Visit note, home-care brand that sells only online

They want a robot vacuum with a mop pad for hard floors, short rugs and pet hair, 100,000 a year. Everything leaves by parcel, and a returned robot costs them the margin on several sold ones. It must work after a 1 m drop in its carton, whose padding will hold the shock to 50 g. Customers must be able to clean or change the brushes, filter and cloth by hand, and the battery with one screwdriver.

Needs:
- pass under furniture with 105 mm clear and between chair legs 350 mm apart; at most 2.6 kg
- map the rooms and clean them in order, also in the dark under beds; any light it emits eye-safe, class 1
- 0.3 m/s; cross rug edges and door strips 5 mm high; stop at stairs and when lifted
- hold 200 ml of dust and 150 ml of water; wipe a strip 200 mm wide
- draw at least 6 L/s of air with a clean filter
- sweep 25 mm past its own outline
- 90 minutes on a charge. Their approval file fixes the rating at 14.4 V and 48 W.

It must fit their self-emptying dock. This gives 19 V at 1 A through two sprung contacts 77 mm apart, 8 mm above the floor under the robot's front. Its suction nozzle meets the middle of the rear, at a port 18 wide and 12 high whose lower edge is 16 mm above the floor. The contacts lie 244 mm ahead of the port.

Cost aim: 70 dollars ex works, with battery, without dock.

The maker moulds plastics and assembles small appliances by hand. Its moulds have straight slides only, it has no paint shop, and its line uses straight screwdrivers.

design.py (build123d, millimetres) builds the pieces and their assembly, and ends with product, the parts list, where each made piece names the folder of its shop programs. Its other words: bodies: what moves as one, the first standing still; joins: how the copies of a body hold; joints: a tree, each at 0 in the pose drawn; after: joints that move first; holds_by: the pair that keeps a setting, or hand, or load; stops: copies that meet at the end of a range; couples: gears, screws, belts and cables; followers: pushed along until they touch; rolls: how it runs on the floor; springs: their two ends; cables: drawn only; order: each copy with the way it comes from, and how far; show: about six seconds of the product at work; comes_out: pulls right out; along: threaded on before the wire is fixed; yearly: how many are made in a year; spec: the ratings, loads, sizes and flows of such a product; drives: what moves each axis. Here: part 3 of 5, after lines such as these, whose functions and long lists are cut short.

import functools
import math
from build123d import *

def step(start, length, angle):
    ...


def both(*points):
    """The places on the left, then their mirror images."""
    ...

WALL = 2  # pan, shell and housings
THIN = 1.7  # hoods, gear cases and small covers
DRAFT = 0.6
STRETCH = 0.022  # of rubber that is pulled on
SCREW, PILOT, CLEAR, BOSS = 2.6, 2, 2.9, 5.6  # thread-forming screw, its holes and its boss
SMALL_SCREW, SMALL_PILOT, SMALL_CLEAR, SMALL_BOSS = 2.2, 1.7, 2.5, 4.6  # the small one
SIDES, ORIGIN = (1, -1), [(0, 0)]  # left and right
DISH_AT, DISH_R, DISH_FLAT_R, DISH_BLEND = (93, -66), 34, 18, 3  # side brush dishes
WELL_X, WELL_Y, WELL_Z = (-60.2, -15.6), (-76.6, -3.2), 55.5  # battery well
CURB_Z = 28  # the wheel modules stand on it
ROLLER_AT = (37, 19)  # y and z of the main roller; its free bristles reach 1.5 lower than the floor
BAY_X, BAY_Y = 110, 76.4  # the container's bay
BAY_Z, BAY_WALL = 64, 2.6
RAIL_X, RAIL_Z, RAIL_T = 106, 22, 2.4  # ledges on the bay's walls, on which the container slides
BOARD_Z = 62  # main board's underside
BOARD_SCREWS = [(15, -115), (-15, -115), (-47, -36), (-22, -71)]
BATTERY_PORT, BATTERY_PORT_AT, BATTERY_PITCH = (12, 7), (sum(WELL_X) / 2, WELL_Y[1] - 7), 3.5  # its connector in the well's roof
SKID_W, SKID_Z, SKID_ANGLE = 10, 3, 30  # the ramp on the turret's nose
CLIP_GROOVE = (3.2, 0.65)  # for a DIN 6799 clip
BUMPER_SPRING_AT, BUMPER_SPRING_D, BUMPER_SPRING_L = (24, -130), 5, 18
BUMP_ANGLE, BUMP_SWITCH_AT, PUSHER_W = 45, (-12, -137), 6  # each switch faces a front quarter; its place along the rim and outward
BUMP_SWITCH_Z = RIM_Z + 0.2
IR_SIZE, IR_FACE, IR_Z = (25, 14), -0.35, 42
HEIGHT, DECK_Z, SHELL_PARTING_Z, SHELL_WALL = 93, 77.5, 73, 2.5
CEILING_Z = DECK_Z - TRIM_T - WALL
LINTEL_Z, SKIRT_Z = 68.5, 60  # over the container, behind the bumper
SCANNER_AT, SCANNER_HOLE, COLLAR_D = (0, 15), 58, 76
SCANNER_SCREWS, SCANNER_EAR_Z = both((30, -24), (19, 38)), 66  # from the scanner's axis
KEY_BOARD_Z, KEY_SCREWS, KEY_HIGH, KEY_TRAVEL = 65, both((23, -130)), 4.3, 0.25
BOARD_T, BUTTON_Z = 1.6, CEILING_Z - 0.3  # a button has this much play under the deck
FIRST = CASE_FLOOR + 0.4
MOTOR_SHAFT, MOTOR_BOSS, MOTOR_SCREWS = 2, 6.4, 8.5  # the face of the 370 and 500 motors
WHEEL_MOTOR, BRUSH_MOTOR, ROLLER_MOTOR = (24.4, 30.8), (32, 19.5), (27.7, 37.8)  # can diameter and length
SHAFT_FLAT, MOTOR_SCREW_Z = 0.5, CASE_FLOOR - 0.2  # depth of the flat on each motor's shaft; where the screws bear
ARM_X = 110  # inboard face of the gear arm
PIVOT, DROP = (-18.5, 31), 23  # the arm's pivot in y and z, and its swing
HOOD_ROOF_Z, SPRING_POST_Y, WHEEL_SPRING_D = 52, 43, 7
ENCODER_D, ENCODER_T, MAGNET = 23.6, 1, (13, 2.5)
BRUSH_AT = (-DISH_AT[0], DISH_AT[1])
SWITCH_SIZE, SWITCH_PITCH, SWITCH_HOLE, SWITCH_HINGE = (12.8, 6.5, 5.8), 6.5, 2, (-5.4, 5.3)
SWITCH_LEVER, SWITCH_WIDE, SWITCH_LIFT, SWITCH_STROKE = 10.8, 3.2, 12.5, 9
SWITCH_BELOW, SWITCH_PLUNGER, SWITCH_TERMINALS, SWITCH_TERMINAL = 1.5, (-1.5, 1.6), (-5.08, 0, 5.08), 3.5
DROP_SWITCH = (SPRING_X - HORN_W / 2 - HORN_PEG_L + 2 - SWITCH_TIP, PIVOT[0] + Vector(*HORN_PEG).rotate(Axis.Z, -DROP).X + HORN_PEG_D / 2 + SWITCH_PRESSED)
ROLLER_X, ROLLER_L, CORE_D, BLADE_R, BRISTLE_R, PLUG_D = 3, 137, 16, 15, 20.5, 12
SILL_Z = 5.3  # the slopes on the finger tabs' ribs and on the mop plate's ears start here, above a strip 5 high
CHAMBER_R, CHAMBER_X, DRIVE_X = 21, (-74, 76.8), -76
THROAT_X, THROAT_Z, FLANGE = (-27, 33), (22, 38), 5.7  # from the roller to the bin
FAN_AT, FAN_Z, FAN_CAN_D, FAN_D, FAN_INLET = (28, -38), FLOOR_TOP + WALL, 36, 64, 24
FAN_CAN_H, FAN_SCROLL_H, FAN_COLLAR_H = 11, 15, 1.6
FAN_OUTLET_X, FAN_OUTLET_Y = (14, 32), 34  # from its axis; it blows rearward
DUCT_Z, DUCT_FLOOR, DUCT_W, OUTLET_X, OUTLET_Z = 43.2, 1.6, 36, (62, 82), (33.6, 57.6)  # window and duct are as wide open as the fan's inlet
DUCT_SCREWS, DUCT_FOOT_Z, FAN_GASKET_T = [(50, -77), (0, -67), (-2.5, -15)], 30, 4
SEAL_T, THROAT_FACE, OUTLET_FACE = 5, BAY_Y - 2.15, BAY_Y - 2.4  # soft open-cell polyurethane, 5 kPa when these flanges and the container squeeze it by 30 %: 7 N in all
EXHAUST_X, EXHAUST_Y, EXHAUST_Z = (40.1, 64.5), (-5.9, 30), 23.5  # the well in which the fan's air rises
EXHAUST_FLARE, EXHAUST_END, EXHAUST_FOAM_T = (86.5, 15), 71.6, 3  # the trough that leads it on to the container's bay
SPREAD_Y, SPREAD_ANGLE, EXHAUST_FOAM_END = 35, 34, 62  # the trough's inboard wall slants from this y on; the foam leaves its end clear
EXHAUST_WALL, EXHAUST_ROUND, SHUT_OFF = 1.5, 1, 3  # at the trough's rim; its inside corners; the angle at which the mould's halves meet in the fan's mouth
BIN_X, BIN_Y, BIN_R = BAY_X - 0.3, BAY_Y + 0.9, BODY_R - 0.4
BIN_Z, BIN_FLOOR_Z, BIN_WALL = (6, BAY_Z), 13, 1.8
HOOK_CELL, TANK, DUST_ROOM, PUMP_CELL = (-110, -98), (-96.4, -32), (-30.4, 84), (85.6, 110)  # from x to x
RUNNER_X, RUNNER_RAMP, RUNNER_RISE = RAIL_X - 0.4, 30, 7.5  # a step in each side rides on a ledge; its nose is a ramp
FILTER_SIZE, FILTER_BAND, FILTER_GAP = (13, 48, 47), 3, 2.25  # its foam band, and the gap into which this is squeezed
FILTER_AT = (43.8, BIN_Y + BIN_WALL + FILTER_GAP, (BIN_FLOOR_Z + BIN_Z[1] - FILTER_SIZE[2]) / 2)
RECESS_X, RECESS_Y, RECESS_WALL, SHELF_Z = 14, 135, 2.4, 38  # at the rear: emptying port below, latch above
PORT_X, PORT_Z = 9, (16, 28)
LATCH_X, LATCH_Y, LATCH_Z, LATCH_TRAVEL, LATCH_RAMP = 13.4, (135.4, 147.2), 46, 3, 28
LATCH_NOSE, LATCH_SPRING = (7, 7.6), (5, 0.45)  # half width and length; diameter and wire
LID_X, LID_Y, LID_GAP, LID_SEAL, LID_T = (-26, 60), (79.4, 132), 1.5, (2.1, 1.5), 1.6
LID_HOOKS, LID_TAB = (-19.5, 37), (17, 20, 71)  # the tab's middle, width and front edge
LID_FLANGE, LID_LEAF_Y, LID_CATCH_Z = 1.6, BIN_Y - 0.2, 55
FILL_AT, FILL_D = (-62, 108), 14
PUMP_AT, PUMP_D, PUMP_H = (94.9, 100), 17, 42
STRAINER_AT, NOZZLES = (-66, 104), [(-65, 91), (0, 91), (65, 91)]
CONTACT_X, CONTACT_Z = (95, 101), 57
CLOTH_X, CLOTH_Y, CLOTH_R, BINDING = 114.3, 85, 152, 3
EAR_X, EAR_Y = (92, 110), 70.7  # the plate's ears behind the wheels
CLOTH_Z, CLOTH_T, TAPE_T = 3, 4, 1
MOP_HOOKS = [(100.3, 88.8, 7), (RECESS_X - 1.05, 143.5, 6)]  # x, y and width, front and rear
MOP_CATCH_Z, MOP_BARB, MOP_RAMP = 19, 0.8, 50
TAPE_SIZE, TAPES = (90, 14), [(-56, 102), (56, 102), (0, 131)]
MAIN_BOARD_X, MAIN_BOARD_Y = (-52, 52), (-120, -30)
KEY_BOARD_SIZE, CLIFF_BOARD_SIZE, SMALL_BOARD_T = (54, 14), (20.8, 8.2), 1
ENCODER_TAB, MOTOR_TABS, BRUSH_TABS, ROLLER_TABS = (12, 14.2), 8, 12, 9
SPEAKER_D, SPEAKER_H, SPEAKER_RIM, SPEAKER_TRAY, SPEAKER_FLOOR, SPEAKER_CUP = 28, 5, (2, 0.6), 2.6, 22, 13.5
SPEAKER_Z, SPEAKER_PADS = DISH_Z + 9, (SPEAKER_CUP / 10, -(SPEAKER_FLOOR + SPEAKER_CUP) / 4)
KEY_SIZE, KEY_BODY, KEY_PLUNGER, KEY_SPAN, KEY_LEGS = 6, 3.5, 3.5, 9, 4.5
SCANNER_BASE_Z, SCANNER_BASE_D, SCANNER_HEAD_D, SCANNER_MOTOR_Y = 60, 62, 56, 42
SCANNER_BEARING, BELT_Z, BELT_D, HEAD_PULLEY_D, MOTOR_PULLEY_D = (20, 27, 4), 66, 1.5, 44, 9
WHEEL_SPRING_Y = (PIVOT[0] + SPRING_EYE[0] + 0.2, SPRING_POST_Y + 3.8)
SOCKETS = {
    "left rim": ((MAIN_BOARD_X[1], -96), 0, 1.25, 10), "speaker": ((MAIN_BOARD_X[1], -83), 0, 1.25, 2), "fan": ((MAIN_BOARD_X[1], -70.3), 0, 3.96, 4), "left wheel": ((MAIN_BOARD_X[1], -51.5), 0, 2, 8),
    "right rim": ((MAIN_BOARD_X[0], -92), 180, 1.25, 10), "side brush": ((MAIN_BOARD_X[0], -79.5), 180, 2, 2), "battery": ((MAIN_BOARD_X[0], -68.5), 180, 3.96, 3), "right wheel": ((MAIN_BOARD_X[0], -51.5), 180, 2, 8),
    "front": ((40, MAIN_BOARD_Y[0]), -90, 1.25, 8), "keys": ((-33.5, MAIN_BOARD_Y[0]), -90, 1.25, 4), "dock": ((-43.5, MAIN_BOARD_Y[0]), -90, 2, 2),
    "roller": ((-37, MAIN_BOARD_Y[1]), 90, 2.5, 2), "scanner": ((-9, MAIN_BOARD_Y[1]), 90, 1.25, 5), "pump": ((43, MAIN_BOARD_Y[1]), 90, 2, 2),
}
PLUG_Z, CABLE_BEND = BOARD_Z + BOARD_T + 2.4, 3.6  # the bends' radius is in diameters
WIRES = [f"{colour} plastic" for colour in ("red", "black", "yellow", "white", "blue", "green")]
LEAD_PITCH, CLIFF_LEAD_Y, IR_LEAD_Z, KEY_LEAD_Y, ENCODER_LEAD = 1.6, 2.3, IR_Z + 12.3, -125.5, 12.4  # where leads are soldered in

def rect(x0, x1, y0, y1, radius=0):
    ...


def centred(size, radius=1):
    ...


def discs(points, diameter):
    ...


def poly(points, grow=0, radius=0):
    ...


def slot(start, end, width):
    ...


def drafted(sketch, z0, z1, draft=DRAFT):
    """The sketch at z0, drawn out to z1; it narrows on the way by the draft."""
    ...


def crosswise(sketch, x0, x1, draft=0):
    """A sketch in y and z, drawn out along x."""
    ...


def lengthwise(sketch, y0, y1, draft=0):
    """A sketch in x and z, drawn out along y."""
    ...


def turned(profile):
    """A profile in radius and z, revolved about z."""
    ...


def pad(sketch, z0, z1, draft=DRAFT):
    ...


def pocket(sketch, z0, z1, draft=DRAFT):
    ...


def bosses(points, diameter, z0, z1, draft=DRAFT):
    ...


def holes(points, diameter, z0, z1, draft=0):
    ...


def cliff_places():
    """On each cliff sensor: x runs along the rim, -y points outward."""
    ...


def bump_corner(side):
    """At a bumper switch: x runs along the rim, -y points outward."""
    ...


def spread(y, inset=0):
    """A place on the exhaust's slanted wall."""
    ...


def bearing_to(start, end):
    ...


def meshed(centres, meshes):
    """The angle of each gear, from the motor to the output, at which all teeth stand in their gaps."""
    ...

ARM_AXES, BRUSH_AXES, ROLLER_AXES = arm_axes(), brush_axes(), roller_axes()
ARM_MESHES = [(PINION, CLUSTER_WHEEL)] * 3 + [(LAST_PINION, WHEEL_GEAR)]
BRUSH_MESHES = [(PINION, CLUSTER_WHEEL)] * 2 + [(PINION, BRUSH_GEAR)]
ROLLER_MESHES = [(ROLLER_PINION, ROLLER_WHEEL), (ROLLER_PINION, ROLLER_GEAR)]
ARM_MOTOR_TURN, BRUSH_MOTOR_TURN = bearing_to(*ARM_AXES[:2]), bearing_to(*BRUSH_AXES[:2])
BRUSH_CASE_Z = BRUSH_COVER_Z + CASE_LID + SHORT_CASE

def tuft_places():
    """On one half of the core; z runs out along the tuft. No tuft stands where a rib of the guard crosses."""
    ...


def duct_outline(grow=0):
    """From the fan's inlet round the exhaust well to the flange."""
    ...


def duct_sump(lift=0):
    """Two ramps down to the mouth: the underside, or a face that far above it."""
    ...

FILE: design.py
def outlet_room():
    """The mouth, and all behind the flange's face, which leans as the container's front does."""
    mouth = lengthwise(rect(*OUTLET_X, OUTLET_Z[0], OUTLET_Z[1] - 0.2), OUTLET_FACE - 2.5, OUTLET_FACE + 1, -0.5)
    face = [(OUTLET_FACE - (z - DUCT_Z) * math.tan(math.radians(DRAFT)), z) for z in (OUTLET_Z[0] - FLANGE - 2, BAY_Z + 2)]
    return mouth + crosswise(poly([*face, *((BAY_Y + 40, z) for _, z in face[::-1])]), OUTLET_X[0] - FLANGE - 2, OUTLET_X[1] + FLANGE + 2)


def make_air_duct():
    """From the filter to the fan, which it clamps; x, y and z as in the robot."""
    face, floor = OUTLET_FACE, DUCT_Z + DUCT_FLOOR
    flange, inside = rect(OUTLET_X[0] - FLANGE, OUTLET_X[1] + FLANGE, face - 2.1, face + 1), duct_outline() & rect(-50, 100, -100, face - 2)
    with BuildPart() as duct:
        pad(duct_outline(THIN), DUCT_Z, OUTLET_Z[1])
        add(drafted(duct_outline(THIN), DUCT_Z, DUCT_FOOT_Z) & duct_sump())
        for at in DUCT_SCREWS:
            pad(slot(at, step(at, math.dist(at, FAN_AT) - 10, bearing_to(at, FAN_AT)), 10.4), DUCT_Z, floor)
        bosses(DUCT_SCREWS, 10, DUCT_Z, DUCT_FOOT_Z)
        pocket(inside, OUTLET_Z[1], floor)
        add(drafted(inside, OUTLET_Z[1], DUCT_FOOT_Z) & duct_sump(DUCT_FLOOR), mode=Mode.SUBTRACT)
        pad(flange, DUCT_Z, BAY_Z)
        pad(flange, DUCT_Z, OUTLET_Z[0] - FLANGE)
        add(outlet_room(), mode=Mode.SUBTRACT)
        holes([FAN_AT], FAN_INLET, DUCT_Z, floor)
        holes(DUCT_SCREWS, 6.6, floor, DUCT_FOOT_Z + WALL, DRAFT)
        holes(DUCT_SCREWS, CLEAR, DUCT_FOOT_Z, DUCT_FOOT_Z + WALL)
    return duct.part


def exhaust_outline(inset=0):
    (x0, x1), (y0, _), (x2, y2) = EXHAUST_X, EXHAUST_Y, EXHAUST_FLARE
    return poly([(x0, y0), (x1, y0), (x2, y2), (x2, BAY_Y), spread(BAY_Y), spread(SPREAD_Y)], -inset)


def exhaust_well(top, inset=0):
    """It fills the bend of the suction duct, and its floor rises over the brush housing."""
    (x0, x1), (y0, y1) = EXHAUST_X, EXHAUST_Y
    outline = rect(x0 + inset, x1 - inset, y0 + inset, y1) - duct_outline(THIN + 0.4 + inset)
    over_roller = crosswise(discs([ROLLER_AT], 2 * (DUCT_Z - ROLLER_AT[1] + inset)), x0 - 1, x1 + 1)
    return drafted(outline, top, EXHAUST_Z + inset) - over_roller


def fan_mouth_room():
    """It reaches through the well's front wall."""
    (x0, x1), (x, y), top = FAN_OUTLET_X, FAN_AT, FAN_Z + FAN_CAN_H + FAN_SCROLL_H + 0.2
    front, rear = EXHAUST_Y[0] - 1, (y + FAN_OUTLET_Y + 0.2, top)
    side = poly([(front, top), rear, step(rear, 20, SHUT_OFF - 90), (front, top - 20)])
    return drafted(rect(x + x0 - 0.2, x + x1 + 0.2, front, 0), top, EXHAUST_Z - 1, -DRAFT) & crosswise(side, x, x + FAN_D)


def make_duct_lid():
    """It closes the suction duct and is the exhaust duct as well: a well straddles the fan's mouth, and a trough on top, which the foam
    under the deck closes, leads the air past the electronics and out over the container."""
    low, floor, (x, wide, tab) = OUTLET_Z[1], OUTLET_Z[1] + THIN, LID_TAB
    end = rect(-50, 100, -100, OUTLET_FACE - 2.15)
    with BuildPart() as trough:
        pad(exhaust_outline(EXHAUST_WALL), CEILING_Z, floor)
        fillet(trough.edges().filter_by_position(Axis.Z, 0, CEILING_Z - 1), EXHAUST_ROUND)
    with BuildPart() as well:
        add(exhaust_well(CEILING_Z, EXHAUST_WALL))
        fillet([edge for edge in well.edges() if edge.center().Z < CEILING_Z - 1 and edge.center().Y > EXHAUST_Y[0] + 3], EXHAUST_ROUND)
    with BuildPart() as lid:
        pad((duct_outline(THIN - 0.1) & end) + rect(EXHAUST_X[0], OUTLET_X[0] - FLANGE - 0.3, EXHAUST_END - 1, BAY_Y - BAY_WALL - 0.1), low, floor)
        pad(exhaust_outline() & rect(-50, 100, -100, EXHAUST_END), low, CEILING_Z - 0.7 * EXHAUST_FOAM_T)
        add(exhaust_well(low))
        pocket(rect(x - wide / 2, x + wide / 2, tab - 0.6, BAY_Y), CEILING_Z, BAY_Z)  # for the dust lid's tab
        add([trough.part, well.part, fan_mouth_room()], mode=Mode.SUBTRACT)
        pad((duct_outline(-0.15) - duct_outline(-1.3)) & rect(-50, 100, -100, OUTLET_FACE - 3.65), low, low - 1.2)  # locates it for welding
        bosses([(FAN_AT[0] + 14, FAN_AT[1] - 2)], 3.4, low + 1, BOARD_Z)  # the main board rests on it
    return lid.part


def make_fan_cup():
    with BuildPart() as cup:
        bosses(ORIGIN, FAN_CAN_D + 2 * WALL, 0, 10, 0)
        holes(ORIGIN, FAN_CAN_D * (1 - STRETCH), 10, WALL)
        holes(ORIGIN, FAN_CAN_D - 12, 0, WALL)
    return cup.part


def cut_sheet(outline, thickness):
    with BuildPart() as sheet:
        pad(outline, 0, thickness, 0)
    return sheet.part


def frame_seal(xs, zs):
    half_x, half_z = (xs[1] - xs[0]) / 2, (zs[1] - zs[0]) / 2
    return cut_sheet(rect(-half_x - FLANGE + 0.3, half_x + FLANGE - 0.3, -half_z - FLANGE + 0.3, half_z + FLANGE - 0.3, 2) - rect(-half_x - 0.3, half_x + 0.3, -half_z - 0.3, half_z + 0.3, 1), SEAL_T)


def make_throat_seal():
    return frame_seal(THROAT_X, THROAT_Z)


def make_outlet_seal():
    return frame_seal(OUTLET_X, OUTLET_Z)


def make_fan_gasket():
    return cut_sheet(discs(ORIGIN, FAN_INLET + 10.2) - discs(ORIGIN, FAN_INLET), FAN_GASKET_T)


def make_exhaust_foam():
    """Under the deck, it seals the exhaust trough and deadens the fan's noise."""
    clear = exhaust_outline(THIN + 1.5) & rect(-50, 100, EXHAUST_FOAM_END, 100)
    return cut_sheet((exhaust_outline(-1.5) & rect(-50, 100, -100, EXHAUST_END)) - clear, EXHAUST_FOAM_T)


# Container

def bin_outline(inset=0):
    with BuildSketch() as outline:
        Circle(BIN_R - inset)
        add(rect(inset - BIN_X, BIN_X - inset, BIN_Y + inset, 160), mode=Mode.INTERSECT)
        fillet(outline.vertices(), max(2.5 - inset, 0.6))
    return outline.sketch


def bin_front_openings():
    """Dirt inlet, air outlet, the holes for the pump's contacts, and the dent in which the dust lid catches."""
    outlines = [rect(*THROAT_X, *THROAT_Z, 3), rect(*OUTLET_X, *OUTLET_Z, 1.5), *(discs([(x, CONTACT_Z)], 3.1) for x in CONTACT_X)]
    dent = lengthwise(rect(LID_TAB[0] - 5.5, LID_TAB[0] + 5.5, LID_CATCH_Z - 3, LID_CATCH_Z), BIN_Y + 0.9, BIN_Y - 40)
    return [*(lengthwise(outline, BIN_Y + BIN_WALL + 0.9, BIN_Y - 40) for outline in outlines), dent]

def emptying_port():
    """With the grooves for the mop plate's rear hooks."""
    port = lengthwise(rect(-PORT_X, PORT_X, *PORT_Z, 2), RECESS_Y - BIN_WALL - 0.9, RECESS_Y + 40)
    grooves = [lengthwise(rect(side * (RECESS_X - 0.5), side * (RECESS_X + 1.1), MOP_CATCH_Z, MOP_CATCH_Z + 4.5), MOP_HOOKS[1][1] - MOP_HOOKS[1][2] / 2 - 0.4, RECESS_Y + 40) for side in SIDES]
    return port.fuse(lengthwise(rect(-RECESS_X - 3, RECESS_X + 3, PORT_Z[0] - 2, PORT_Z[1] + 1), BIN_R + 6, RECESS_Y + 40), *grooves)


def runner_rooms(grow=0):
    """Under the step in each side."""
    foot = (BIN_Y + RUNNER_RISE / math.tan(math.radians(RUNNER_RAMP)) + grow / 4, RAIL_Z + grow)
    nose = step(foot, 25, 180 - RUNNER_RAMP)
    below = crosswise(poly([nose, foot, (160, foot[1]), (160, 0), (nose[0], 0)]), -130, 130)
    return [below & drafted(rect(side * (RUNNER_X - grow), side * 125, 60, 170), RAIL_Z + RUNNER_RISE + 8, 0, -DRAFT).moved(Location((side * (RUNNER_RISE + 8) * math.tan(math.radians(DRAFT)), 0, 0))) for side in SIDES]


def latch_window():
    return drafted(rect(3 - LATCH_X, LATCH_X - 3, LATCH_Y[1], BIN_R + 2), SHELF_Z, BIN_Z[1], -DRAFT)


def make_container():
    """With x, y and z as in the robot."""
    low, top = BIN_Z
    under, (hook_x, hook_y, hook_w) = BIN_FLOOR_Z - THIN, MOP_HOOKS[0]
    (x0, y0, _), (thick, long, _) = FILTER_AT, FILTER_SIZE
    recess = rect(-RECESS_X - RECESS_WALL, RECESS_X + RECESS_WALL, RECESS_Y - BIN_WALL, 160, 1.5)
    inside = bin_outline(BIN_WALL) - recess
    with BuildSketch() as filter_guides:
        for x in (x0 - 1.1, x0 + thick + 1.1):
            add(rect(x - 0.55, x + 0.55, BIN_Y, y0 + 2.5))
            add(rect(x - 0.55, x + 0.55, y0 + long - 2.5, 150))
        add(rect(x0 + thick / 2 - 0.8, x0 + thick / 2 + 0.8, y0 + long + FILTER_GAP, 150))
    with BuildPart() as cells:
        for start, end in (HOOK_CELL, TANK, DUST_ROOM, PUMP_CELL):
            pad((inside & rect(start, end, 0, 160)) - filter_guides.sketch, top, BIN_FLOOR_Z)
        add(runner_rooms(BIN_WALL), mode=Mode.SUBTRACT)
    with BuildPart() as tub:
        pad(bin_outline(), top, low)
        add([*runner_rooms(), cells.part], mode=Mode.SUBTRACT)
        pocket((bin_outline(BIN_WALL + 0.6) & rect(BIN_WALL - RUNNER_X, RUNNER_X - BIN_WALL, 0, 160)) - recess, low, under)
        pocket(rect(-RECESS_X, RECESS_X, RECESS_Y, 160), low, SHELF_Z - WALL)
        pocket(rect(-LATCH_X - 0.5, LATCH_X + 0.5, LATCH_Y[0] - 0.45, LATCH_Y[1] + 0.45), top, SHELF_Z)
        add([latch_window(), emptying_port(), *bin_front_openings()], mode=Mode.SUBTRACT)
        pad((bin_outline(0.5) - bin_outline(2.3)) & rect(-RECESS_X - 0.5, RECESS_X + 0.5, RECESS_Y, 160), SHELF_Z - 1, PORT_Z[1] + 1.5)  # a finger pulls behind this lip
        for side in SIDES:  # the latch's lower stops, and the catches of the mop plate's front hooks
            pad(rect(side * (LATCH_X - 1.6), side * (LATCH_X + 0.6), LATCH_Y[0] + 1, LATCH_Y[1] - 1), SHELF_Z - 0.5, LATCH_Z - LATCH_TRAVEL)
            x = side * hook_x
            pad(rect(x + side * 0.9, x + side * 3.6, hook_y - hook_w / 2 - 0.2, hook_y + hook_w / 2 + 0.2), BIN_FLOOR_Z, MOP_CATCH_Z)
            pocket(rect(x - side * 1.7, x + side * 0.9, hook_y - hook_w / 2 - 0.4, hook_y + hook_w / 2 + 0.4), under, BIN_FLOOR_Z, 0)
        bosses([(0, sum(LATCH_Y) / 2)], LATCH_SPRING[0] - 1.3, SHELF_Z - 0.5, SHELF_Z + 4)
        holes([PUMP_AT], PUMP_D - 2.85, under, BIN_FLOOR_Z)
        holes([STRAINER_AT], 5.1, under, BIN_FLOOR_Z)
        bosses(NOZZLES, 5, BIN_FLOOR_Z - 0.5, BIN_FLOOR_Z + 2.2)
        holes(NOZZLES, 2.6, under, BIN_FLOOR_Z + 1)
    return tub.part


def lid_outline(grow):
    return rect(LID_X[0] - grow, LID_X[1] + grow, LID_Y[0] - grow, LID_Y[1] + grow, 3 + grow)


def make_container_top():
    """Welded on, it closes the tank."""
    level = BIN_Z[1]
    tongue = (bin_outline(BIN_WALL + 0.15) & rect(TANK[0] + 0.15, TANK[1] - 0.15, 0, 160)) - (bin_outline(BIN_WALL + 1.4) & rect(TANK[0] + 1.4, TANK[1] - 1.4, 0, 160))
    with BuildPart() as top:
        pad(bin_outline(), level, level + BIN_WALL)
        pad(tongue, level, level - 1.5)
        bosses([PUMP_AT], 2.6, level, BIN_FLOOR_Z + PUMP_H)  # keeps the pump down
        pocket(lid_outline(0), level, level + BIN_WALL, 0)
        pocket(lid_outline(0.4), level + BIN_WALL, level + BIN_WALL - 0.5, 45)
        pocket(rect(-LATCH_NOSE[0] - 0.3, LATCH_NOSE[0] + 0.3, LATCH_Y[1] - LATCH_NOSE[1] - 0.3, LATCH_Y[1] + 0.3), level, level + BIN_WALL, 0)
        holes([FILL_AT], FILL_D, level, level + BIN_WALL)
    return top.part


def lid_barb():
    """In y and z, on the rear face of the lid's catch."""
    return poly([(LID_LEAF_Y + y, LID_CATCH_Z + z) for y, z in ((-0.5, 0.2), (0.8, -0.4), (0.8, -1), (-0.5, -2.5))])


def lid_windows():
    """Through the flange, outside the seal: over the two hooks, and over the catch's barb."""
    top, x = BIN_Z[1] + BIN_WALL + LID_T + 1, LID_TAB[0]
    hooks = [drafted(rect(at - 3.2, at + 3.2, LID_Y[1] - LID_GAP, LID_Y[1] + 4), BIN_Z[1] - 0.15, top, -DRAFT) for at in LID_HOOKS]
    return [*hooks, drafted(rect(x - 5.2, x + 5.2, LID_LEAF_Y, LID_LEAF_Y + 1.2), LID_CATCH_Z - 0.7, top, -DRAFT) - crosswise(lid_barb(), x - 6, x + 6)]


def make_dust_lid():
    """It is hooked in at the rear and snaps shut in front, where its tab overhangs the container."""
    level, under = BIN_Z[1] + BIN_WALL, BIN_Z[1] - 0.15
    (x0, x1), (y0, y1), (x, wide, front), skirt = LID_X, LID_Y, LID_TAB, LID_GAP + 1.2
    middle = FILTER_AT[0] + FILTER_SIZE[0] / 2
    with BuildPart() as lid:
        pad(rect(x0 - LID_FLANGE, x1 + LID_FLANGE, y0 - LID_FLANGE, y1 + LID_FLANGE, 3) + rect(x - wide / 2, x + wide / 2, front, y0 + 2, 2), level, level + LID_T)
        pad(lid_outline(-LID_GAP) - rect(x0 + skirt, x1 - skirt, y0 + skirt, y1 - skirt), level, BIN_Z[1], 0)
        pad(rect(middle - 0.8, middle + 0.8, y0 + LID_GAP + 0.5, y1 - LID_GAP - 0.5), level, BIN_Z[1], 0)  # it presses on the filter's band
        for at in LID_HOOKS:
            add(crosswise(poly([(y1 - skirt, BIN_Z[1]), (y1 - LID_GAP, BIN_Z[1]), (y1 - LID_GAP, under), (y1 + 1.2, under), (y1 + 1.2, under - 0.9), (y1, under - 1.5), (y1 - skirt, under - 1.5)]), at - 3, at + 3))
        pad(rect(x - 5, x + 5, LID_LEAF_Y - 1.4, LID_LEAF_Y + 0.2), level, LID_CATCH_Z - 2.7)
        add(crosswise(lid_barb(), x - 4.7, x + 4.7))
        add(lid_windows(), mode=Mode.SUBTRACT)
    return lid.part


def make_lid_seal():
    """It is squeezed between the lid's skirt and the opening."""
    return cut_sheet(lid_outline(LID_SEAL[0] - LID_GAP) - lid_outline(-LID_GAP), LID_SEAL[1])


def make_fill_plug():
    """Its flange lies on z = 0; a bead snaps under the container's top."""
    bore, neck = FILL_D / 2, -BIN_WALL - 0.05
    with BuildPart() as plug:
        add(turned(poly([(0, 1.6), (bore + 2.5, 1.6), (bore + 2.5, 0), (bore + 0.3, 0), (bore + 0.3, neck), (bore + 0.7, neck), (bore + 0.7, neck - 0.5), (bore - 0.5, -4.5), (bore - 1.8, -4.5), (bore - 1.9, 0), (0, 0)])))
        pad(rect(-3, 3, bore, bore + 8, 1.5), 0, 1.6, 0)
        holes(ORIGIN, 1, 0, 1.6)  # it lets air into the tank as the pump draws
    return plug.part


def finger_pocket():
    return lengthwise(rect(WALL - LATCH_X, LATCH_X - WALL, LATCH_Z + 2.6, BIN_Z[1] - THIN, 1.2), LATCH_Y[0] + THIN, BIN_R + 30, -DRAFT)


def make_container_latch():
    """A fingertip in its pocket presses it down, and the nose leaves the catch in the top shell."""
    (y0, y1), (half, long), top, nose = LATCH_Y, LATCH_NOSE, BIN_Z[1], LINTEL_Z + LATCH_TRAVEL - 0.5
    crest = (y1 - 1, nose)
    with BuildPart() as latch:
        pad(rect(-LATCH_X, LATCH_X, y0, y1), LATCH_Z, top)
        pad(rect(3.4 - LATCH_X, LATCH_X - 3.4, y1 - 1, BIN_R - 0.6, 0.8), LATCH_Z, LATCH_Z + 3)
        pad(rect(-half, half, y1 - 1.8, y1 - 0.15), top, nose)
        for x in (0.8 - half, 0, half - 0.8):
            pad(rect(x - 0.8, x + 0.8, y1 - long, y1 - 1), top, nose)
        add(crosswise(poly([crest, step(crest, 10, 180 + LATCH_RAMP), (y0, nose + 1), (crest[0], nose + 1)]), -half - 1, half + 1), mode=Mode.SUBTRACT)
        add(finger_pocket(), mode=Mode.SUBTRACT)
        holes([(0, sum(LATCH_Y) / 2)], LATCH_SPRING[0] + 0.4, LATCH_Z, LATCH_Z + 1, DRAFT)
    return latch.part


def make_inlet_flap():
    half = (THROAT_X[1] - THROAT_X[0]) / 2 + 2
    return cut_sheet(rect(-half, half, -10, 16, 2), 0.5)


def make_emptying_flap():
    return cut_sheet(rect(-PORT_X - 2.2, PORT_X + 2.2, -8.5, 13, 2), 1)


# Mop

def mop_barb(x, side):
    """In x and z, on a hook that stands at x. Its lower ramp bears on the catch's edge, and lets the plate be pulled off by hand."""
    edge, tip = (0.9, MOP_CATCH_Z), step((0.9, MOP_CATCH_Z), MOP_BARB / math.sin(math.radians(MOP_RAMP)), 90 - MOP_RAMP)
    points = [(-0.6, MOP_CATCH_Z - 0.6), step(edge, -0.7, 90 - MOP_RAMP), tip, (tip[0], tip[1] + 0.5), (0.4, tip[1] + 3), (-0.6, tip[1] + 3)]
    return poly([(side * (x + u), z) for u, z in points])


def mop_hook_rooms():
    """Each barb is formed through a window in the plate."""
    return [drafted(rect(side * (x + 0.6), side * (x + 2.3), y - wide / 2 - 0.1, y + wide / 2 + 0.1), MOP_CATCH_Z + 0.8, 0, -DRAFT) - lengthwise(mop_barb(x, side), y - wide, y + wide)
            for side in SIDES for x, y, wide in MOP_HOOKS]


def make_mop_plate():
    low, top, skirt = CLOTH_Z + TAPE_T, BIN_Z[0], BIN_WALL + 0.8
    with BuildPart() as plate:
        pad(bin_outline(), top, low)
        for side in SIDES:
            ear = rect(side * EAR_X[0], side * EAR_X[1], EAR_Y, CLOTH_Y + 6, 4.5) & rect(-120, 120, 0, CLOTH_Y - 0.2)
            pad(ear, top, CLOTH_Z)
            for x, y, wide in MOP_HOOKS:
                pad(rect(side * (x - 0.9), side * (x + 0.9), y - wide / 2, y + wide / 2), top, MOP_CATCH_Z)
                add(lengthwise(mop_barb(x, side), y - wide / 2 + 0.3, y + wide / 2 - 0.3))
            pad(rect(side * (RUNNER_X - BIN_WALL - 1.6), side * (RUNNER_X - BIN_WALL - 0.2), 95, 102), top, top + 3.5)  # keys in the container's skirt
            pad((bin_outline(skirt) - bin_outline(skirt + 1.4)) & rect(side * 50, side * 62, 110, 160), top, top + 3.5)
        for x in (-80, -28, 28, 80):
            pad(rect(x - 6, x + 6, BIN_Y + skirt, BIN_Y + skirt + 1.4), top, top + 3.5)
        add(mop_hook_rooms(), mode=Mode.SUBTRACT)
        add(crosswise(poly([(EAR_Y - 1, CLOTH_Z - 1), step((EAR_Y, SILL_Z), 1.2, 180 - SKID_ANGLE), step((EAR_Y, SILL_Z), 6, -SKID_ANGLE)]), -EAR_X[1] - 1, EAR_X[1] + 1), mode=Mode.SUBTRACT)  # the ears lift the plate onto a strip
        holes(NOZZLES, 5, low, top)
    return plate.part


def cloth_outline(inset=0):
    with BuildSketch() as outline:
        Circle(CLOTH_R - inset)
        add(rect(inset - CLOTH_X, CLOTH_X - inset, CLOTH_Y + inset, 160), mode=Mode.INTERSECT)
        fillet(outline.vertices().group_by(Axis.Y)[0], 4 - inset)
        fillet([v for v in outline.vertices() if abs(math.hypot(v.X, v.Y) - CLOTH_R + inset) < 0.01], 9 - inset)
    return outline.sketch


def make_mop_cloth():
    return cut_sheet(cloth_outline(BINDING), CLOTH_T)


def make_cloth_binding():
    with BuildPart() as binding:
        pad(cloth_outline(), 0, CLOTH_T, 0)
        fillet(binding.edges().group_by(Axis.Z)[0] + binding.edges().group_by(Axis.Z)[-1], 1.2)
        pocket(cloth_outline(BINDING), 0, CLOTH_T, 0)
    return binding.part


def make_hook_tape():
    return cut_sheet(rect(-TAPE_SIZE[0] / 2, TAPE_SIZE[0] / 2, -TAPE_SIZE[1] / 2, TAPE_SIZE[1] / 2, 2), TAPE_T)


# Boards

def make_main_board():
    with BuildPart() as board:
        pad(rect(*MAIN_BOARD_X, *MAIN_BOARD_Y, 3), 0, BOARD_T, 0)
        holes(BOARD_SCREWS, CLEAR, 0, BOARD_T)
    return board.part


def make_key_board():
    return cut_sheet(centred(KEY_BOARD_SIZE) - discs([(x, 0) for x, _ in KEY_SCREWS], SMALL_CLEAR), BOARD_T)


def make_cliff_board():
    return cut_sheet(centred(CLIFF_BOARD_SIZE, 1.2), SMALL_BOARD_T)


def make_infrared_board():
    return cut_sheet(centred((IR_SIZE[0] - 0.1, IR_SIZE[1])), SMALL_BOARD_T)


def encoder_outline():
    with BuildSketch() as outline:
        Circle(ENCODER_D / 2)
        add(rect(-ENCODER_TAB[0] / 2, ENCODER_TAB[0] / 2, 0, ENCODER_TAB[1]))
        fillet([corner for corner in outline.vertices() if corner.Y > 1], 1)
    return outline.sketch


def make_encoder_board():
    """Soldered on the motor's two tabs."""
    return cut_sheet(encoder_outline() - discs(ORIGIN, MOTOR_BOSS + 0.2) - discs(both((MOTOR_TABS, 0)), 2), ENCODER_T)


# Standard parts

def pan_head(diameter, length, head, height, tip):
    """The head bears on z = 0; tip is the point's radius and length."""
    with BuildPart() as screw:
        add(turned(poly([(0, -length), (tip[0], -length), (diameter / 2, tip[1] - length), (diameter / 2, 0), (head / 2, 0), (head / 2, 0.55 * height), (0.44 * head, 0.8 * height), (0.33 * head, height), (0, height)])))
        for size in ((0.5 * head, 0.6), (0.6, 0.5 * head)):
            pocket(centred(size, 0), height, 0.4 * height, 5)
    return screw.part


def make_tapping_screw(diameter, length):
    return pan_head(diameter, length, round(1.9 * diameter, 1), 0.83 * diameter, (0.1 * diameter, 0.8 * diameter))


def make_motor_screw():
    return pan_head(2.5, 4, 5, 2.1, (0.95, 0.3))


def make_dowel(diameter, length):
    with BuildPart() as pin:
        bosses(ORIGIN, diameter, 0, length, 0)
        chamfer(pin.edges().filter_by(GeomType.CIRCLE), diameter / 10)
    return pin.part


def make_ring(bore, outside, length, edge=0):
    """A bush, a bearing's ring, a magnet, or a coil spring at its fitted length."""
    with BuildPart() as ring:
        pad(discs(ORIGIN, outside) - discs(ORIGIN, bore), 0, length, 0)
        if edge:
            chamfer(ring.edges().filter_by(GeomType.CIRCLE), edge)
    return ring.part


def make_e_clip():
    return cut_sheet(discs(ORIGIN, 7) - discs(ORIGIN, CLIP_GROOVE[0]) - poly([(0, 0.7), (4, 2), (4, -2), (0, -0.7)]), 0.6)


def make_wheel_spring():
    return make_ring(WHEEL_SPRING_D - 1.6, WHEEL_SPRING_D, WHEEL_SPRING_Y[1] - WHEEL_SPRING_Y[0])


def make_bumper_spring():
    return make_ring(BUMPER_SPRING_D - 0.8, BUMPER_SPRING_D, BUMPER_SPRING_L)


def make_latch_spring():
    return make_ring(LATCH_SPRING[0] - 2 * LATCH_SPRING[1], LATCH_SPRING[0], LATCH_Z + 1 - SHELF_Z)


# Bought units

def make_motor(size, shaft, boss, screws, tabs):
    """A can motor: its face lies on z = 0, its screws along x, its tabs along y."""
    diameter, length = size
    with BuildPart() as motor:
        bosses(ORIGIN, diameter, 0, 3 - length, 0)
        fillet(motor.edges().group_by(Axis.Z)[-1], 0.8)
        bosses(ORIGIN, diameter - 1, 3 - length, -length, 0)
        bosses(ORIGIN, boss, 1.5, -length - 1.5, 0)
        for y in (tabs, -tabs):
            pad(rect(-0.9, 0.9, y - 0.2, y + 0.2), -length, -length - 3, 0)
        holes(ORIGIN, shaft + 0.04, 2, -length - 2)
        holes(both((screws, 0)), 2.5, 0, -3.2)
    return motor.part


def make_motor_shaft(diameter, front, rear):
    with BuildPart() as shaft:
        bosses(ORIGIN, diameter, -rear, front, 0)
        chamfer(shaft.edges().filter_by(GeomType.CIRCLE), 0.2)
        pocket(rect(diameter / 2 - SHAFT_FLAT, diameter, -diameter, diameter), front, FIRST, 0)
    return shaft.part


def make_switch_case():
    """It lies on z = 0; the lever is at +y, the terminals point to -y."""
    length, high, thick = SWITCH_SIZE
    top = high - SWITCH_BELOW
    with BuildPart() as case:
        with Locations((0, top - high / 2, thick / 2)):
            Box(length, high, thick)
        chamfer(case.edges().filter_by(Axis.Z), 0.4)
        holes(both((SWITCH_PITCH / 2, 0)), SWITCH_HOLE, 0, thick)
        with Locations((SWITCH_PLUNGER[0], top - 1.4, thick / 2)):
            Box(SWITCH_PLUNGER[1] + 0.9, 2.8, SWITCH_PLUNGER[1] + 0.1, mode=Mode.SUBTRACT)  # the plunger's guide
        with Locations((*SWITCH_HINGE, thick / 2)):
            Cylinder(0.65, SWITCH_WIDE + 0.2, mode=Mode.SUBTRACT)  # groove for the lever's hinge
        with Locations((0, top - high / 2)):
            pocket(centred((length, high), 0) - centred((length - 0.4, high - 0.4), 0), thick - 1.2, thick - 1.05, 0)  # joint of case and cover
    return case.part


def make_switch_lever():
    """At rest, in the case's coordinates."""
    (x, diameter), middle = SWITCH_PLUNGER, SWITCH_SIZE[2] / 2
    under, foot = (x - SWITCH_HINGE[0]) * math.tan(math.radians(SWITCH_LIFT)) + SWITCH_HINGE[1], SWITCH_SIZE[1] - SWITCH_BELOW - 1
    with BuildPart() as lever:
        with Locations(Location((*SWITCH_HINGE, middle), (0, 0, SWITCH_LIFT))):
            Cylinder(0.6, SWITCH_WIDE)  # rolled end, the hinge
            with Locations((SWITCH_LEVER / 2, 0, 0)):
                Box(SWITCH_LEVER, 0.3, SWITCH_WIDE)
        add(lengthwise(discs([(x, middle)], diameter), foot, under - 0.1))  # the plunger, which follows the lever
    return lever.part


def make_switch_terminals():
    with BuildPart() as tabs:
        with Locations(*[(x, -SWITCH_BELOW - SWITCH_TERMINAL / 2, SWITCH_SIZE[2] / 2) for x in SWITCH_TERMINALS]):
            Box(0.5, SWITCH_TERMINAL, 1.2)
    return tabs.part


def make_key_switch():
    side, span = KEY_SIZE / 2, KEY_SPAN / 2
    leg = [(side - 0.3, 1), (side - 0.3, 1.3), (side + 0.7, 1.3), (side + 0.7, 0.3), (span, 0.3), (span, 0), (side + 0.4, 0), (side + 0.4, 1)]
    with BuildPart() as switch:
        pad(centred((KEY_SIZE, KEY_SIZE), 0), 0, KEY_BODY - 0.4, 0)
        pad(centred((KEY_SIZE - 0.3, KEY_SIZE - 0.3), 0), KEY_BODY - 0.4, KEY_BODY, 0)  # the steel cover
        bosses(both(*((0.38 * KEY_SIZE, way * 0.38 * KEY_SIZE) for way in SIDES)), 0.14 * KEY_SIZE, KEY_BODY, KEY_BODY + 0.2, 0)  # the pegs that rivet it on
        holes(ORIGIN, KEY_PLUNGER + 0.2, KEY_BODY - 1.3, KEY_BODY + 1.3)
        for way, y in both((1, KEY_LEGS / 2), (1, -KEY_LEGS / 2)):
            add(lengthwise(poly([(way * x, z) for x, z in leg]), y - 0.35, y + 0.35))
    return switch.part


def make_key_plunger():
    with BuildPart() as plunger:
        bosses(ORIGIN, KEY_PLUNGER, KEY_BODY - 0.8, KEY_HIGH, 0)
        chamfer(plunger.faces().sort_by(Axis.Z)[-1].edges(), 0.15)
    return plunger.part


def make_speaker_basket():
    """The gasket's front lies on z = 0."""
    rim, floor, seat = SPEAKER_D / 2 - SPEAKER_RIM[0] - 0.8, SPEAKER_FLOOR / 2, -SPEAKER_RIM[1]
    with BuildPart() as basket:
        add(turned(poly([(0, -SPEAKER_TRAY), (floor, -SPEAKER_TRAY), (rim, seat), (SPEAKER_D / 2, seat), (SPEAKER_D / 2, seat - 0.5), (rim + 0.5, seat - 0.5), (floor + 0.4, -SPEAKER_TRAY - 0.5), (0, -SPEAKER_TRAY - 0.5)])))
        with PolarLocations((SPEAKER_CUP + SPEAKER_FLOOR) / 4, 6):
            holes(ORIGIN, 2.2, 0, -SPEAKER_H)
        bosses(ORIGIN, SPEAKER_CUP, -SPEAKER_H, -SPEAKER_TRAY, 0)  # the magnet in its cup
        fillet(basket.edges().group_by(Axis.Z)[0], 0.5)
    return basket.part


def make_speaker_cone():
    edge, seat, dome = SPEAKER_D / 2 - SPEAKER_RIM[0], -SPEAKER_RIM[1], SPEAKER_CUP * 0.36
    roll, low = 0.07 * SPEAKER_D, 0.6 - SPEAKER_TRAY
    with BuildPart() as cone:
        with BuildSketch(Plane.XZ):  # rim, roll, cone and dome
            with BuildLine():
                for up in (0, 0.25):
                    Line((edge - 0.02, seat + up), (edge - 0.8, seat + up))
                    ThreePointArc((edge - 0.8, seat + up), (edge - 0.8 - roll / 2, seat + up + 0.1 * roll), (edge - 0.8 - roll, seat + up))
                    Line((edge - 0.8 - roll, seat + up), (dome, low + up))
                    ThreePointArc((dome, low + up), (dome / 2, low + up + 0.19 * dome), (0, low + up + 0.25 * dome))
                Line((edge - 0.02, seat), (edge - 0.02, seat + 0.25))
                Line((0, low + 0.25 * dome), (0, low + 0.25 * dome + 0.25))
            make_face()
        revolve(axis=Axis.Z)
    return cone.part


def make_speaker_gasket():
    with BuildPart() as gasket:
        pad(discs(ORIGIN, SPEAKER_D) - discs(ORIGIN, SPEAKER_D - 2 * SPEAKER_RIM[0]), 0, -SPEAKER_RIM[1], 0)
    return gasket.part


def make_speaker_terminals():
    wide, under = (SPEAKER_FLOOR - SPEAKER_CUP) / 2 - 0.6, -SPEAKER_TRAY - 0.5
    with BuildPart() as terminals:
        with Locations((0, SPEAKER_PADS[1])):
            pad(centred((SPEAKER_CUP * 0.38, wide), 0), under, under - 0.6, 0)
        bosses(both(SPEAKER_PADS), SPEAKER_CUP * 0.16, under - 0.6, under - 0.8, 0)  # solder
    return terminals.part


def make_fan_scroll():
    """z = 0 is the underside of the fan's motor."""
    low, top, (x0, x1) = FAN_CAN_H, FAN_CAN_H + FAN_SCROLL_H, FAN_OUTLET_X
    with BuildPart() as scroll:
        pad(discs(ORIGIN, FAN_D) + rect(x0, x1, 0, FAN_OUTLET_Y), low, top, 0)
        bosses(ORIGIN, FAN_INLET + 11, top, top + FAN_COLLAR_H, 0)
        pocket(discs([(1, -1)], FAN_D - 6) + rect(x0 + 1.5, x1 - 1.5, 0, FAN_D), low + 1.5, top - 1.5, 0)
        holes(ORIGIN, FAN_INLET, top + FAN_COLLAR_H, top - 2)
        holes(ORIGIN, 10, low, low + 2)
    return scroll.part


def make_fan_motor():
    with BuildPart() as motor:
        bosses(ORIGIN, FAN_CAN_D, 0, FAN_CAN_H, 0)
        bosses(ORIGIN, 10, FAN_CAN_H, FAN_CAN_H + 1.5, 0)
        holes(ORIGIN, 3.04, 2, FAN_CAN_H + 2)
    return motor.part


def make_fan_impeller():
    low, top = FAN_CAN_H + 2.2, FAN_CAN_H + FAN_SCROLL_H - 2.2
    with BuildSketch() as vane:
        with BuildLine():
            ThreePointArc((11, 0), (17.5, -6), (19.5, -15))
            offset(amount=0.45)
        make_face()
    with BuildPart() as impeller:
        bosses(ORIGIN, 51, low, low + 1.2, 0)
        pad(discs(ORIGIN, 51) - discs(ORIGIN, FAN_INLET - 1), top - 1, top, 0)
        with PolarLocations(0, 9):
            pad(vane.sketch, low + 1, top - 0.5, 0)
        bosses(ORIGIN, 10, low + 1, low + 6, 25)
        bosses(ORIGIN, 3, 2, low, 0)
    return impeller.part


def make_scanner_base():
    """On the scanner's axis, with z as in the robot."""
    low, motor = SCANNER_BASE_Z, (0, SCANNER_MOTOR_Y)
    with BuildPart() as base:
        pad(discs(ORIGIN, SCANNER_BASE_D) + poly([(-26, 8), (26, 8), (10, SCANNER_MOTOR_Y), (-10, SCANNER_MOTOR_Y)]) + discs([motor], 27), low, low + 9.5, 0)
        for at in SCANNER_SCREWS:
            pad(slot(at, (at[0] * 0.6, at[1] * 0.6), 7), SCANNER_EAR_Z - WALL, SCANNER_EAR_Z, 0)
        pocket(discs(ORIGIN, SCANNER_BASE_D - 3) + poly([(-24, 8), (24, 8), (8, SCANNER_MOTOR_Y), (-8, SCANNER_MOTOR_Y)]) + discs([motor], 24), low + 1.5, low + 10, 0)
        bosses(ORIGIN, SCANNER_BEARING[0] + 2, low + 1, BELT_Z - SCANNER_BEARING[2] / 2, 0)
        bosses(ORIGIN, SCANNER_BEARING[0], low + 1, BELT_Z + 3, 0)
        holes(ORIGIN, SCANNER_BEARING[0] - 4, low + 1.5, BELT_Z + 3)
        holes([motor], MOTOR_BOSS, low, low + 2)
        holes(SCANNER_SCREWS, CLEAR, low, SCANNER_EAR_Z)
    return base.part


def make_scanner_head():
    """The rotor with its belt groove, laser and lens."""
    seat, pulley, drum, eye = SCANNER_BEARING[1] / 2, HEAD_PULLEY_D / 2, SCANNER_HEAD_D / 2, DECK_Z + 6.8
    low, floor, top = BELT_Z - 2.5, BELT_Z + 4.5, HEIGHT - WALL - 1.2
    with BuildPart() as head:
        add(turned(poly([(0, top), (drum - 1.5, top), (drum, top - 1.5), (drum, floor), (pulley - 1, floor), (pulley + 0.5, BELT_Z + 1.5), (pulley + 0.5, low), (seat, low), (seat, BELT_Z + 2), (seat - 1.2, BELT_Z + 2), (seat - 1.2, floor + 1.5), (drum - 1.5, floor + 1.5), (drum - 1.5, top - 1.5), (0, top - 1.5)])))
        with Locations((0, 0, BELT_Z)):
            Torus(pulley, BELT_D / 2, mode=Mode.SUBTRACT)
        pad(rect(-17, 17, -20, -2, 2), floor + 1, top - 1, 0)
        for x, diameter in ((-11, 5), (10, 8)):
            add(lengthwise(discs([(x, eye)], diameter), -30, -17), mode=Mode.SUBTRACT)
    return head.part


def make_scanner_motor():
    with BuildPart() as motor:
        bosses(ORIGIN, 24.4, 0, -12.3, 0)
        fillet(motor.edges().filter_by(GeomType.CIRCLE), 0.8)
        bosses(ORIGIN, MOTOR_BOSS, 0, 1.2, 0)
        holes(ORIGIN, MOTOR_SHAFT + 0.04, 2, -6)
    return motor.part


def make_scanner_pulley():
    """On the motor's shaft."""
    level = BELT_Z - SCANNER_BASE_Z
    with BuildPart() as pulley:
        bosses(ORIGIN, MOTOR_PULLEY_D + 1, level - 2, level + 2, 0)
        with Locations((0, 0, level)):
            Torus(MOTOR_PULLEY_D / 2, BELT_D / 2, mode=Mode.SUBTRACT)
        bosses(ORIGIN, MOTOR_SHAFT, -6, level, 0)
    return pulley.part


def make_scanner_belt():
    big, small = HEAD_PULLEY_D / 2, MOTOR_PULLEY_D / 2
    slope = math.degrees(math.asin((big - small) / SCANNER_MOTOR_Y))
    a, b = step((0, 0), big, slope), step((0, SCANNER_MOTOR_Y), small, slope)
    with BuildPart() as belt:
        with BuildLine() as middle:
            Line(a, b)
            ThreePointArc(b, (0, SCANNER_MOTOR_Y + small), (-b[0], b[1]))
            Line((-b[0], b[1]), (-a[0], a[1]))
            ThreePointArc((-a[0], a[1]), (0, -big), a)
        with BuildSketch(Plane(origin=(*a, 0), z_dir=(b[0] - a[0], b[1] - a[1], 0))):
            Circle(BELT_D / 2 - 0.01)
        sweep(path=middle.wire())
    return belt.part


def make_filter():
    """Pleated paper in a frame, with a mesh and a grip on the dirty side; x is its thickness."""
    thick, long, high = FILTER_SIZE
    folds = [(2.2 if k % 2 else thick - 1, 1 + k * (long - 2) / 26) for k in range(27)]
    with BuildPart() as cartridge:
        add(crosswise(rect(0, long, 0, high) - rect(2.2, long - 2.2, 2, high - 2), 0, thick))
        pad(poly([(x - 0.7, y) for x, y in folds] + [(x + 0.7, y) for x, y in folds[::-1]]), 1, high - 1, 0)
        pad(rect(0.3, 0.6, 1, long - 1), 1, high - 1, 0)
        pad(rect(-7, 1, long / 2 - 8, long / 2 + 8, 1), high - 1.6, high, 0)
    return cartridge.part


def make_filter_band():
    """Foam round the filter's edge; it seals on floor, walls and lid, and holds the filter in while the container is tipped out."""
    thick, long, high = FILTER_SIZE
    with BuildPart() as band:
        add(crosswise(rect(-FILTER_BAND, long + FILTER_BAND, -FILTER_BAND, high + FILTER_BAND, 1) - rect(0, long, 0, high), 0.5, thick - 0.5))
    return band.part


def make_pump():
    """It stands on z = 0; its head passes through the floor, with two barbs toward -x."""
    with BuildPart() as pump:
        bosses(ORIGIN, PUMP_D, 0, 18, 0)
        pad(discs(ORIGIN, 15.5) & rect(-6, 6, -9, 9), 18, PUMP_H, 0)
        bosses(ORIGIN, PUMP_D - 3, 0, -THIN, 0)
        pad(rect(0, 4, -4.5, 4.5, 1), -THIN, -6.4, 0)
        add(crosswise(discs(both((2.5, -4.3)), 2.4), 0.5, -5.5))
    return pump.part


def make_hose_barb(stem, high, reach):
    """A stem that stands in the container's floor, whose underside is z = 0, and a barb along x."""
    with BuildPart() as fitting:
        bosses(ORIGIN, stem, 0, high, 0)
        bosses(ORIGIN, stem + 1.6, 0, -4.8, 0)
        add(crosswise(discs([(0, -2.6)], 2.4), *reach))
        add(crosswise(discs([(0, -2.6)], 1.2), *reach), mode=Mode.SUBTRACT)
        holes(ORIGIN, 1, -2.6, high if stem > 3 else -5)
    return fitting.part


def make_contact_rivet():
    with BuildPart() as rivet:
        bosses(ORIGIN, 5, 0, 0.6, 0)
        bosses(ORIGIN, 3, 0, -4.5, 0)
    return rivet.part


def make_spring_contacts():
    """Two sprung pins in a grooved block that slides into the bay's wall, with x, y and z as in the robot."""
    (x0, x1), wall = CONTACT_X, BAY_Y - BAY_WALL
    with BuildPart() as block:
        add(lengthwise(rect(x0 - 3.9, x1 + 3.9, CONTACT_Z - 3, CONTACT_Z + 3), wall, BAY_Y))
        for faces in ((wall - 1.5, wall + 0.35), (BAY_Y - 0.35, BAY_Y + 0.25)):
            add(lengthwise(rect(x0 - 5.5, x1 + 5.5, CONTACT_Z - 3, CONTACT_Z + 3), *faces))
        add(lengthwise(discs([(x, CONTACT_Z) for x in CONTACT_X], 1.5), wall - 4.5, bin_front(CONTACT_Z) - 0.6))
    return block.part


def bin_front(z):
    return BIN_Y + (BIN_Z[1] - z) * math.tan(math.radians(DRAFT))


# Places

def frame(origin, x_dir, z_dir):
    return Location(Plane(origin=origin, x_dir=x_dir, z_dir=z_dir))


def spots(points, z, down=False):
    """Upright at each point; down turns it over, as for a screw that goes in from below."""
    return [Location((x, y, z), (180 if down else 0, 0, 0)) for x, y in points]


def on_arm(side, at=(0, 0), level=0, angle=0, down=False):
    """A place in a wheel's gear case."""
    case = frame((side * ARM_X, *PIVOT), (0, side, 0), (side, 0, 0))
    return case * Location((side * at[0], at[1], level), (0, 0, angle if side > 0 else 180 - angle)) * Location((0, 0, 0), (180 if down else 0, 0, 0))


def on_brush_case(at=(0, 0), level=0, angle=0):
    return frame((*BRUSH_AT, BRUSH_CASE_Z), (1, 0, 0), (0, 0, -1)) * Location((*at, level), (0, 0, angle))


def on_roller_case(at=(0, 0), level=0, angle=0, down=False):
    return frame((DRIVE_X, *ROLLER_AT), (0, -1, 0), (-1, 0, 0)) * Location((*at, level), (0, 0, angle)) * Location((0, 0, 0), (180 if down else 0, 0, 0))


def on_roller(x, way=1):
    return frame((x, *ROLLER_AT), (0, way, 0), (way, 0, 0))


def on_wall(x, y, z, way, lean):
    """On a drafted wall across the robot; z points rearward (1) or forward (-1), y up."""
    return Location((x, y, z), (lean, 0, 0)) * frame((0, 0, 0), (-way, 0, 0), (0, way, 0))


def switch_place(x, y, z, tip):
    """It lies on z with its lever toward -y; the lever's tip points to +x (1) or to -x (-1)."""
    return Location((x, y, z + SWITCH_SIZE[2]), (180, 0, 0)) if tip > 0 else Location((x, y, z), (0, 0, 180))


HOME, LEVER_HINGE = Location((0, 0, 0)), Location((*SWITCH_HINGE, SWITCH_SIZE[2] / 2))
SPEAKER_PLACE = Location((*DISH_AT, SPEAKER_Z), (0, 0, -90))
LEAN = math.tan(math.radians(DRAFT))
ARM_ANGLES, BRUSH_ANGLES, ROLLER_ANGLES = meshed(ARM_AXES, ARM_MESHES), meshed(BRUSH_AXES, BRUSH_MESHES), meshed(ROLLER_AXES, ROLLER_MESHES)
ROLLER_PLACE = Location((ROLLER_X, *ROLLER_AT))
ROLLER_HALVES = [ROLLER_PLACE * Location((0, 0, 0), (turn, 0, 0)) for turn in (180, 0)]
TUFTS = [half * tuft for half in ROLLER_HALVES for tuft in tuft_places()]
PRESSED_TUFTS = [place for place in TUFTS if place.position.Z + BRISTLE_R * place.z_axis.direction.Z < 0]
FREE_TUFTS = [place for place in TUFTS if place not in PRESSED_TUFTS]
BUMP_SWITCH_PLACES = [bump_corner(side) * switch_place(side * BUMP_SWITCH_AT[0], BUMP_SWITCH_AT[1], BUMP_SWITCH_Z, -side) for side in SIDES]
DROP_SWITCH_PLACES = [switch_place(side * DROP_SWITCH[0], DROP_SWITCH[1], HOOD_ROOF_Z + THIN, side) for side in SIDES]
SWITCH_PLACES = BUMP_SWITCH_PLACES + DROP_SWITCH_PLACES
SCANNER_PLACE, SCANNER_MOTOR = Location((*SCANNER_AT, 0)), (SCANNER_AT[0], SCANNER_AT[1] + SCANNER_MOTOR_Y, SCANNER_BASE_Z)
THROAT_MID, OUTLET_MID = (sum(THROAT_X) / 2, sum(THROAT_Z) / 2), (sum(OUTLET_X) / 2, sum(OUTLET_Z) / 2)

BATTERY_AT, LATCH_SPRING_AT = (sum(WELL_X) / 2, sum(WELL_Y) / 2), (0, sum(LATCH_Y) / 2)
BIN_UNDER, FAN_MOUTH = BIN_FLOOR_Z - THIN, (FAN_AT[0] + sum(FAN_OUTLET_X) / 2, FAN_AT[1] + FAN_OUTLET_Y, FAN_Z + FAN_CAN_H + FAN_SCROLL_H / 2)
ENCODER_PLACES = [on_arm(side, level=-WHEEL_MOTOR[1], angle=ARM_MOTOR_TURN + 90 + 90 * side, down=True) for side in SIDES]
BRUSH_MOTOR_PLACE = on_brush_case(BRUSH_AXES[0], 0, BRUSH_MOTOR_TURN + 90)


# Cables

def lead(diameter, colour, *corners, on="chassis", starts_on=None):
    """Straight runs from corner to corner, joined by bends."""
    points = [Vector(corner) for corner in corners]
    ways = [(there - here).normalized() for here, there in zip(points, points[1:])]
    through = [(starts_on or on, points[0], ways[0])]
    for corner, before, after in zip(points[1:], ways, ways[1:]):
        reach = CABLE_BEND * diameter * math.tan(math.radians(before.get_angle(after)) / 2)
        through += [(on, corner - before * reach, before), (on, corner + after * reach, after)]
    through.append((on, points[-1], ways[-1]))
    return {"d": diameter, "finish": colour, "through": [[body, list(point), list(way)] for body, point, way in through]}


def plug(socket, pin, straight=9, below=None):
    """The last corners of a lead; one that comes from below rises in front of its socket."""
    mouth, facing, pitch, pins = SOCKETS[socket]
    end = step(mouth, (pin - (pins + 1) / 2) * pitch, facing + 90)
    outside = step(end, straight, facing)
    return [*([(*outside, below)] if below else []), (*outside, PLUG_Z), (*end, PLUG_Z)]


def point_on(place, x, y, z):
    return tuple((place * Location((x, y, z))).position)


def row(cores, pitch=LEAD_PITCH):
    """Number, colour and sideways place of each core of a ribbon."""
    return [(k, WIRES[k], (k - (cores - 1) / 2) * pitch) for k in range(cores)]


def side_leads(side):
    """From one wheel module, and from the sensors on that side of the rim."""
    name, n = ("left", 0) if side > 0 else ("right", 1)
    tower, bump, drop = cliff_places()[1 + n], BUMP_SWITCH_PLACES[n], DROP_SWITCH_PLACES[n]
    leads = []
    for k, colour, aside in row(6):
        x, y, z = point_on(ENCODER_PLACES[n], aside, ENCODER_LEAD, ENCODER_T + 0.7)
        leads.append(lead(1.1, colour, (x, y, z), (x, y, 59 + 0.7 * aside), *plug(f"{name} wheel", 2 + side + k, 24 + 0.7 * aside), starts_on=f"{name} arm"))
    for k, colour, aside in row(4):
        leads.append(lead(0.9, colour, *(point_on(tower, -aside, CLIFF_LEAD_Y, z) for z in (CURB_Z, 40)), (side * 108, -79 + side * aside, 62), *plug(f"{name} rim", 4 - side + k, 36)))
        leads.append(lead(0.9, colour, *(point_on(tower, aside, IR_FACE + SMALL_BOARD_T + out, IR_LEAD_Z) for out in (0, 4)), (side * 108, -72 + side * aside, 64), *plug(f"{name} rim", 4 + 3 * side + k, 36)))
    for k, terminal in enumerate(SWITCH_TERMINALS[::2]):  # common and normally closed, so that a broken lead stops the robot too
        x, y, z = point_on(drop, terminal, 0.6 - SWITCH_BELOW - SWITCH_TERMINAL, SWITCH_SIZE[2] / 2)
        leads.append(lead(1, WIRES[k], (x, y, z + 0.6), (x, y, 69), (side * (100 + 2 * k), -56.5 - 2 * k, 69), *plug(f"{name} wheel", 4.5 - side * (2.5 + k), 36)))
        x, y, z = point_on(bump, terminal, 0.6 - SWITCH_BELOW - SWITCH_TERMINAL, SWITCH_SIZE[2] / 2)
        leads.append(lead(1, WIRES[k], (x, y, z + 0.6), (x, y, PLUG_Z - 3), *plug(f"{name} rim", 5.5 - side * (3.5 + k), 14)))
    return leads


def battery_lead(pin, diameter, colour):
    x, z, y = BATTERY_PORT_AT[0] + (pin - 2) * BATTERY_PITCH, WELL_Z + WALL + 1.8, BATTERY_PORT_AT[1] - 5 - 2.5 * pin
    outside, end = plug("battery", pin, 17.5 - 2.5 * pin)
    return lead(diameter, colour, (x, BATTERY_PORT_AT[1] - 0.3, z), (x, y, z), (outside[0], y, z), (outside[0], outside[1] + 15, z), outside, end)
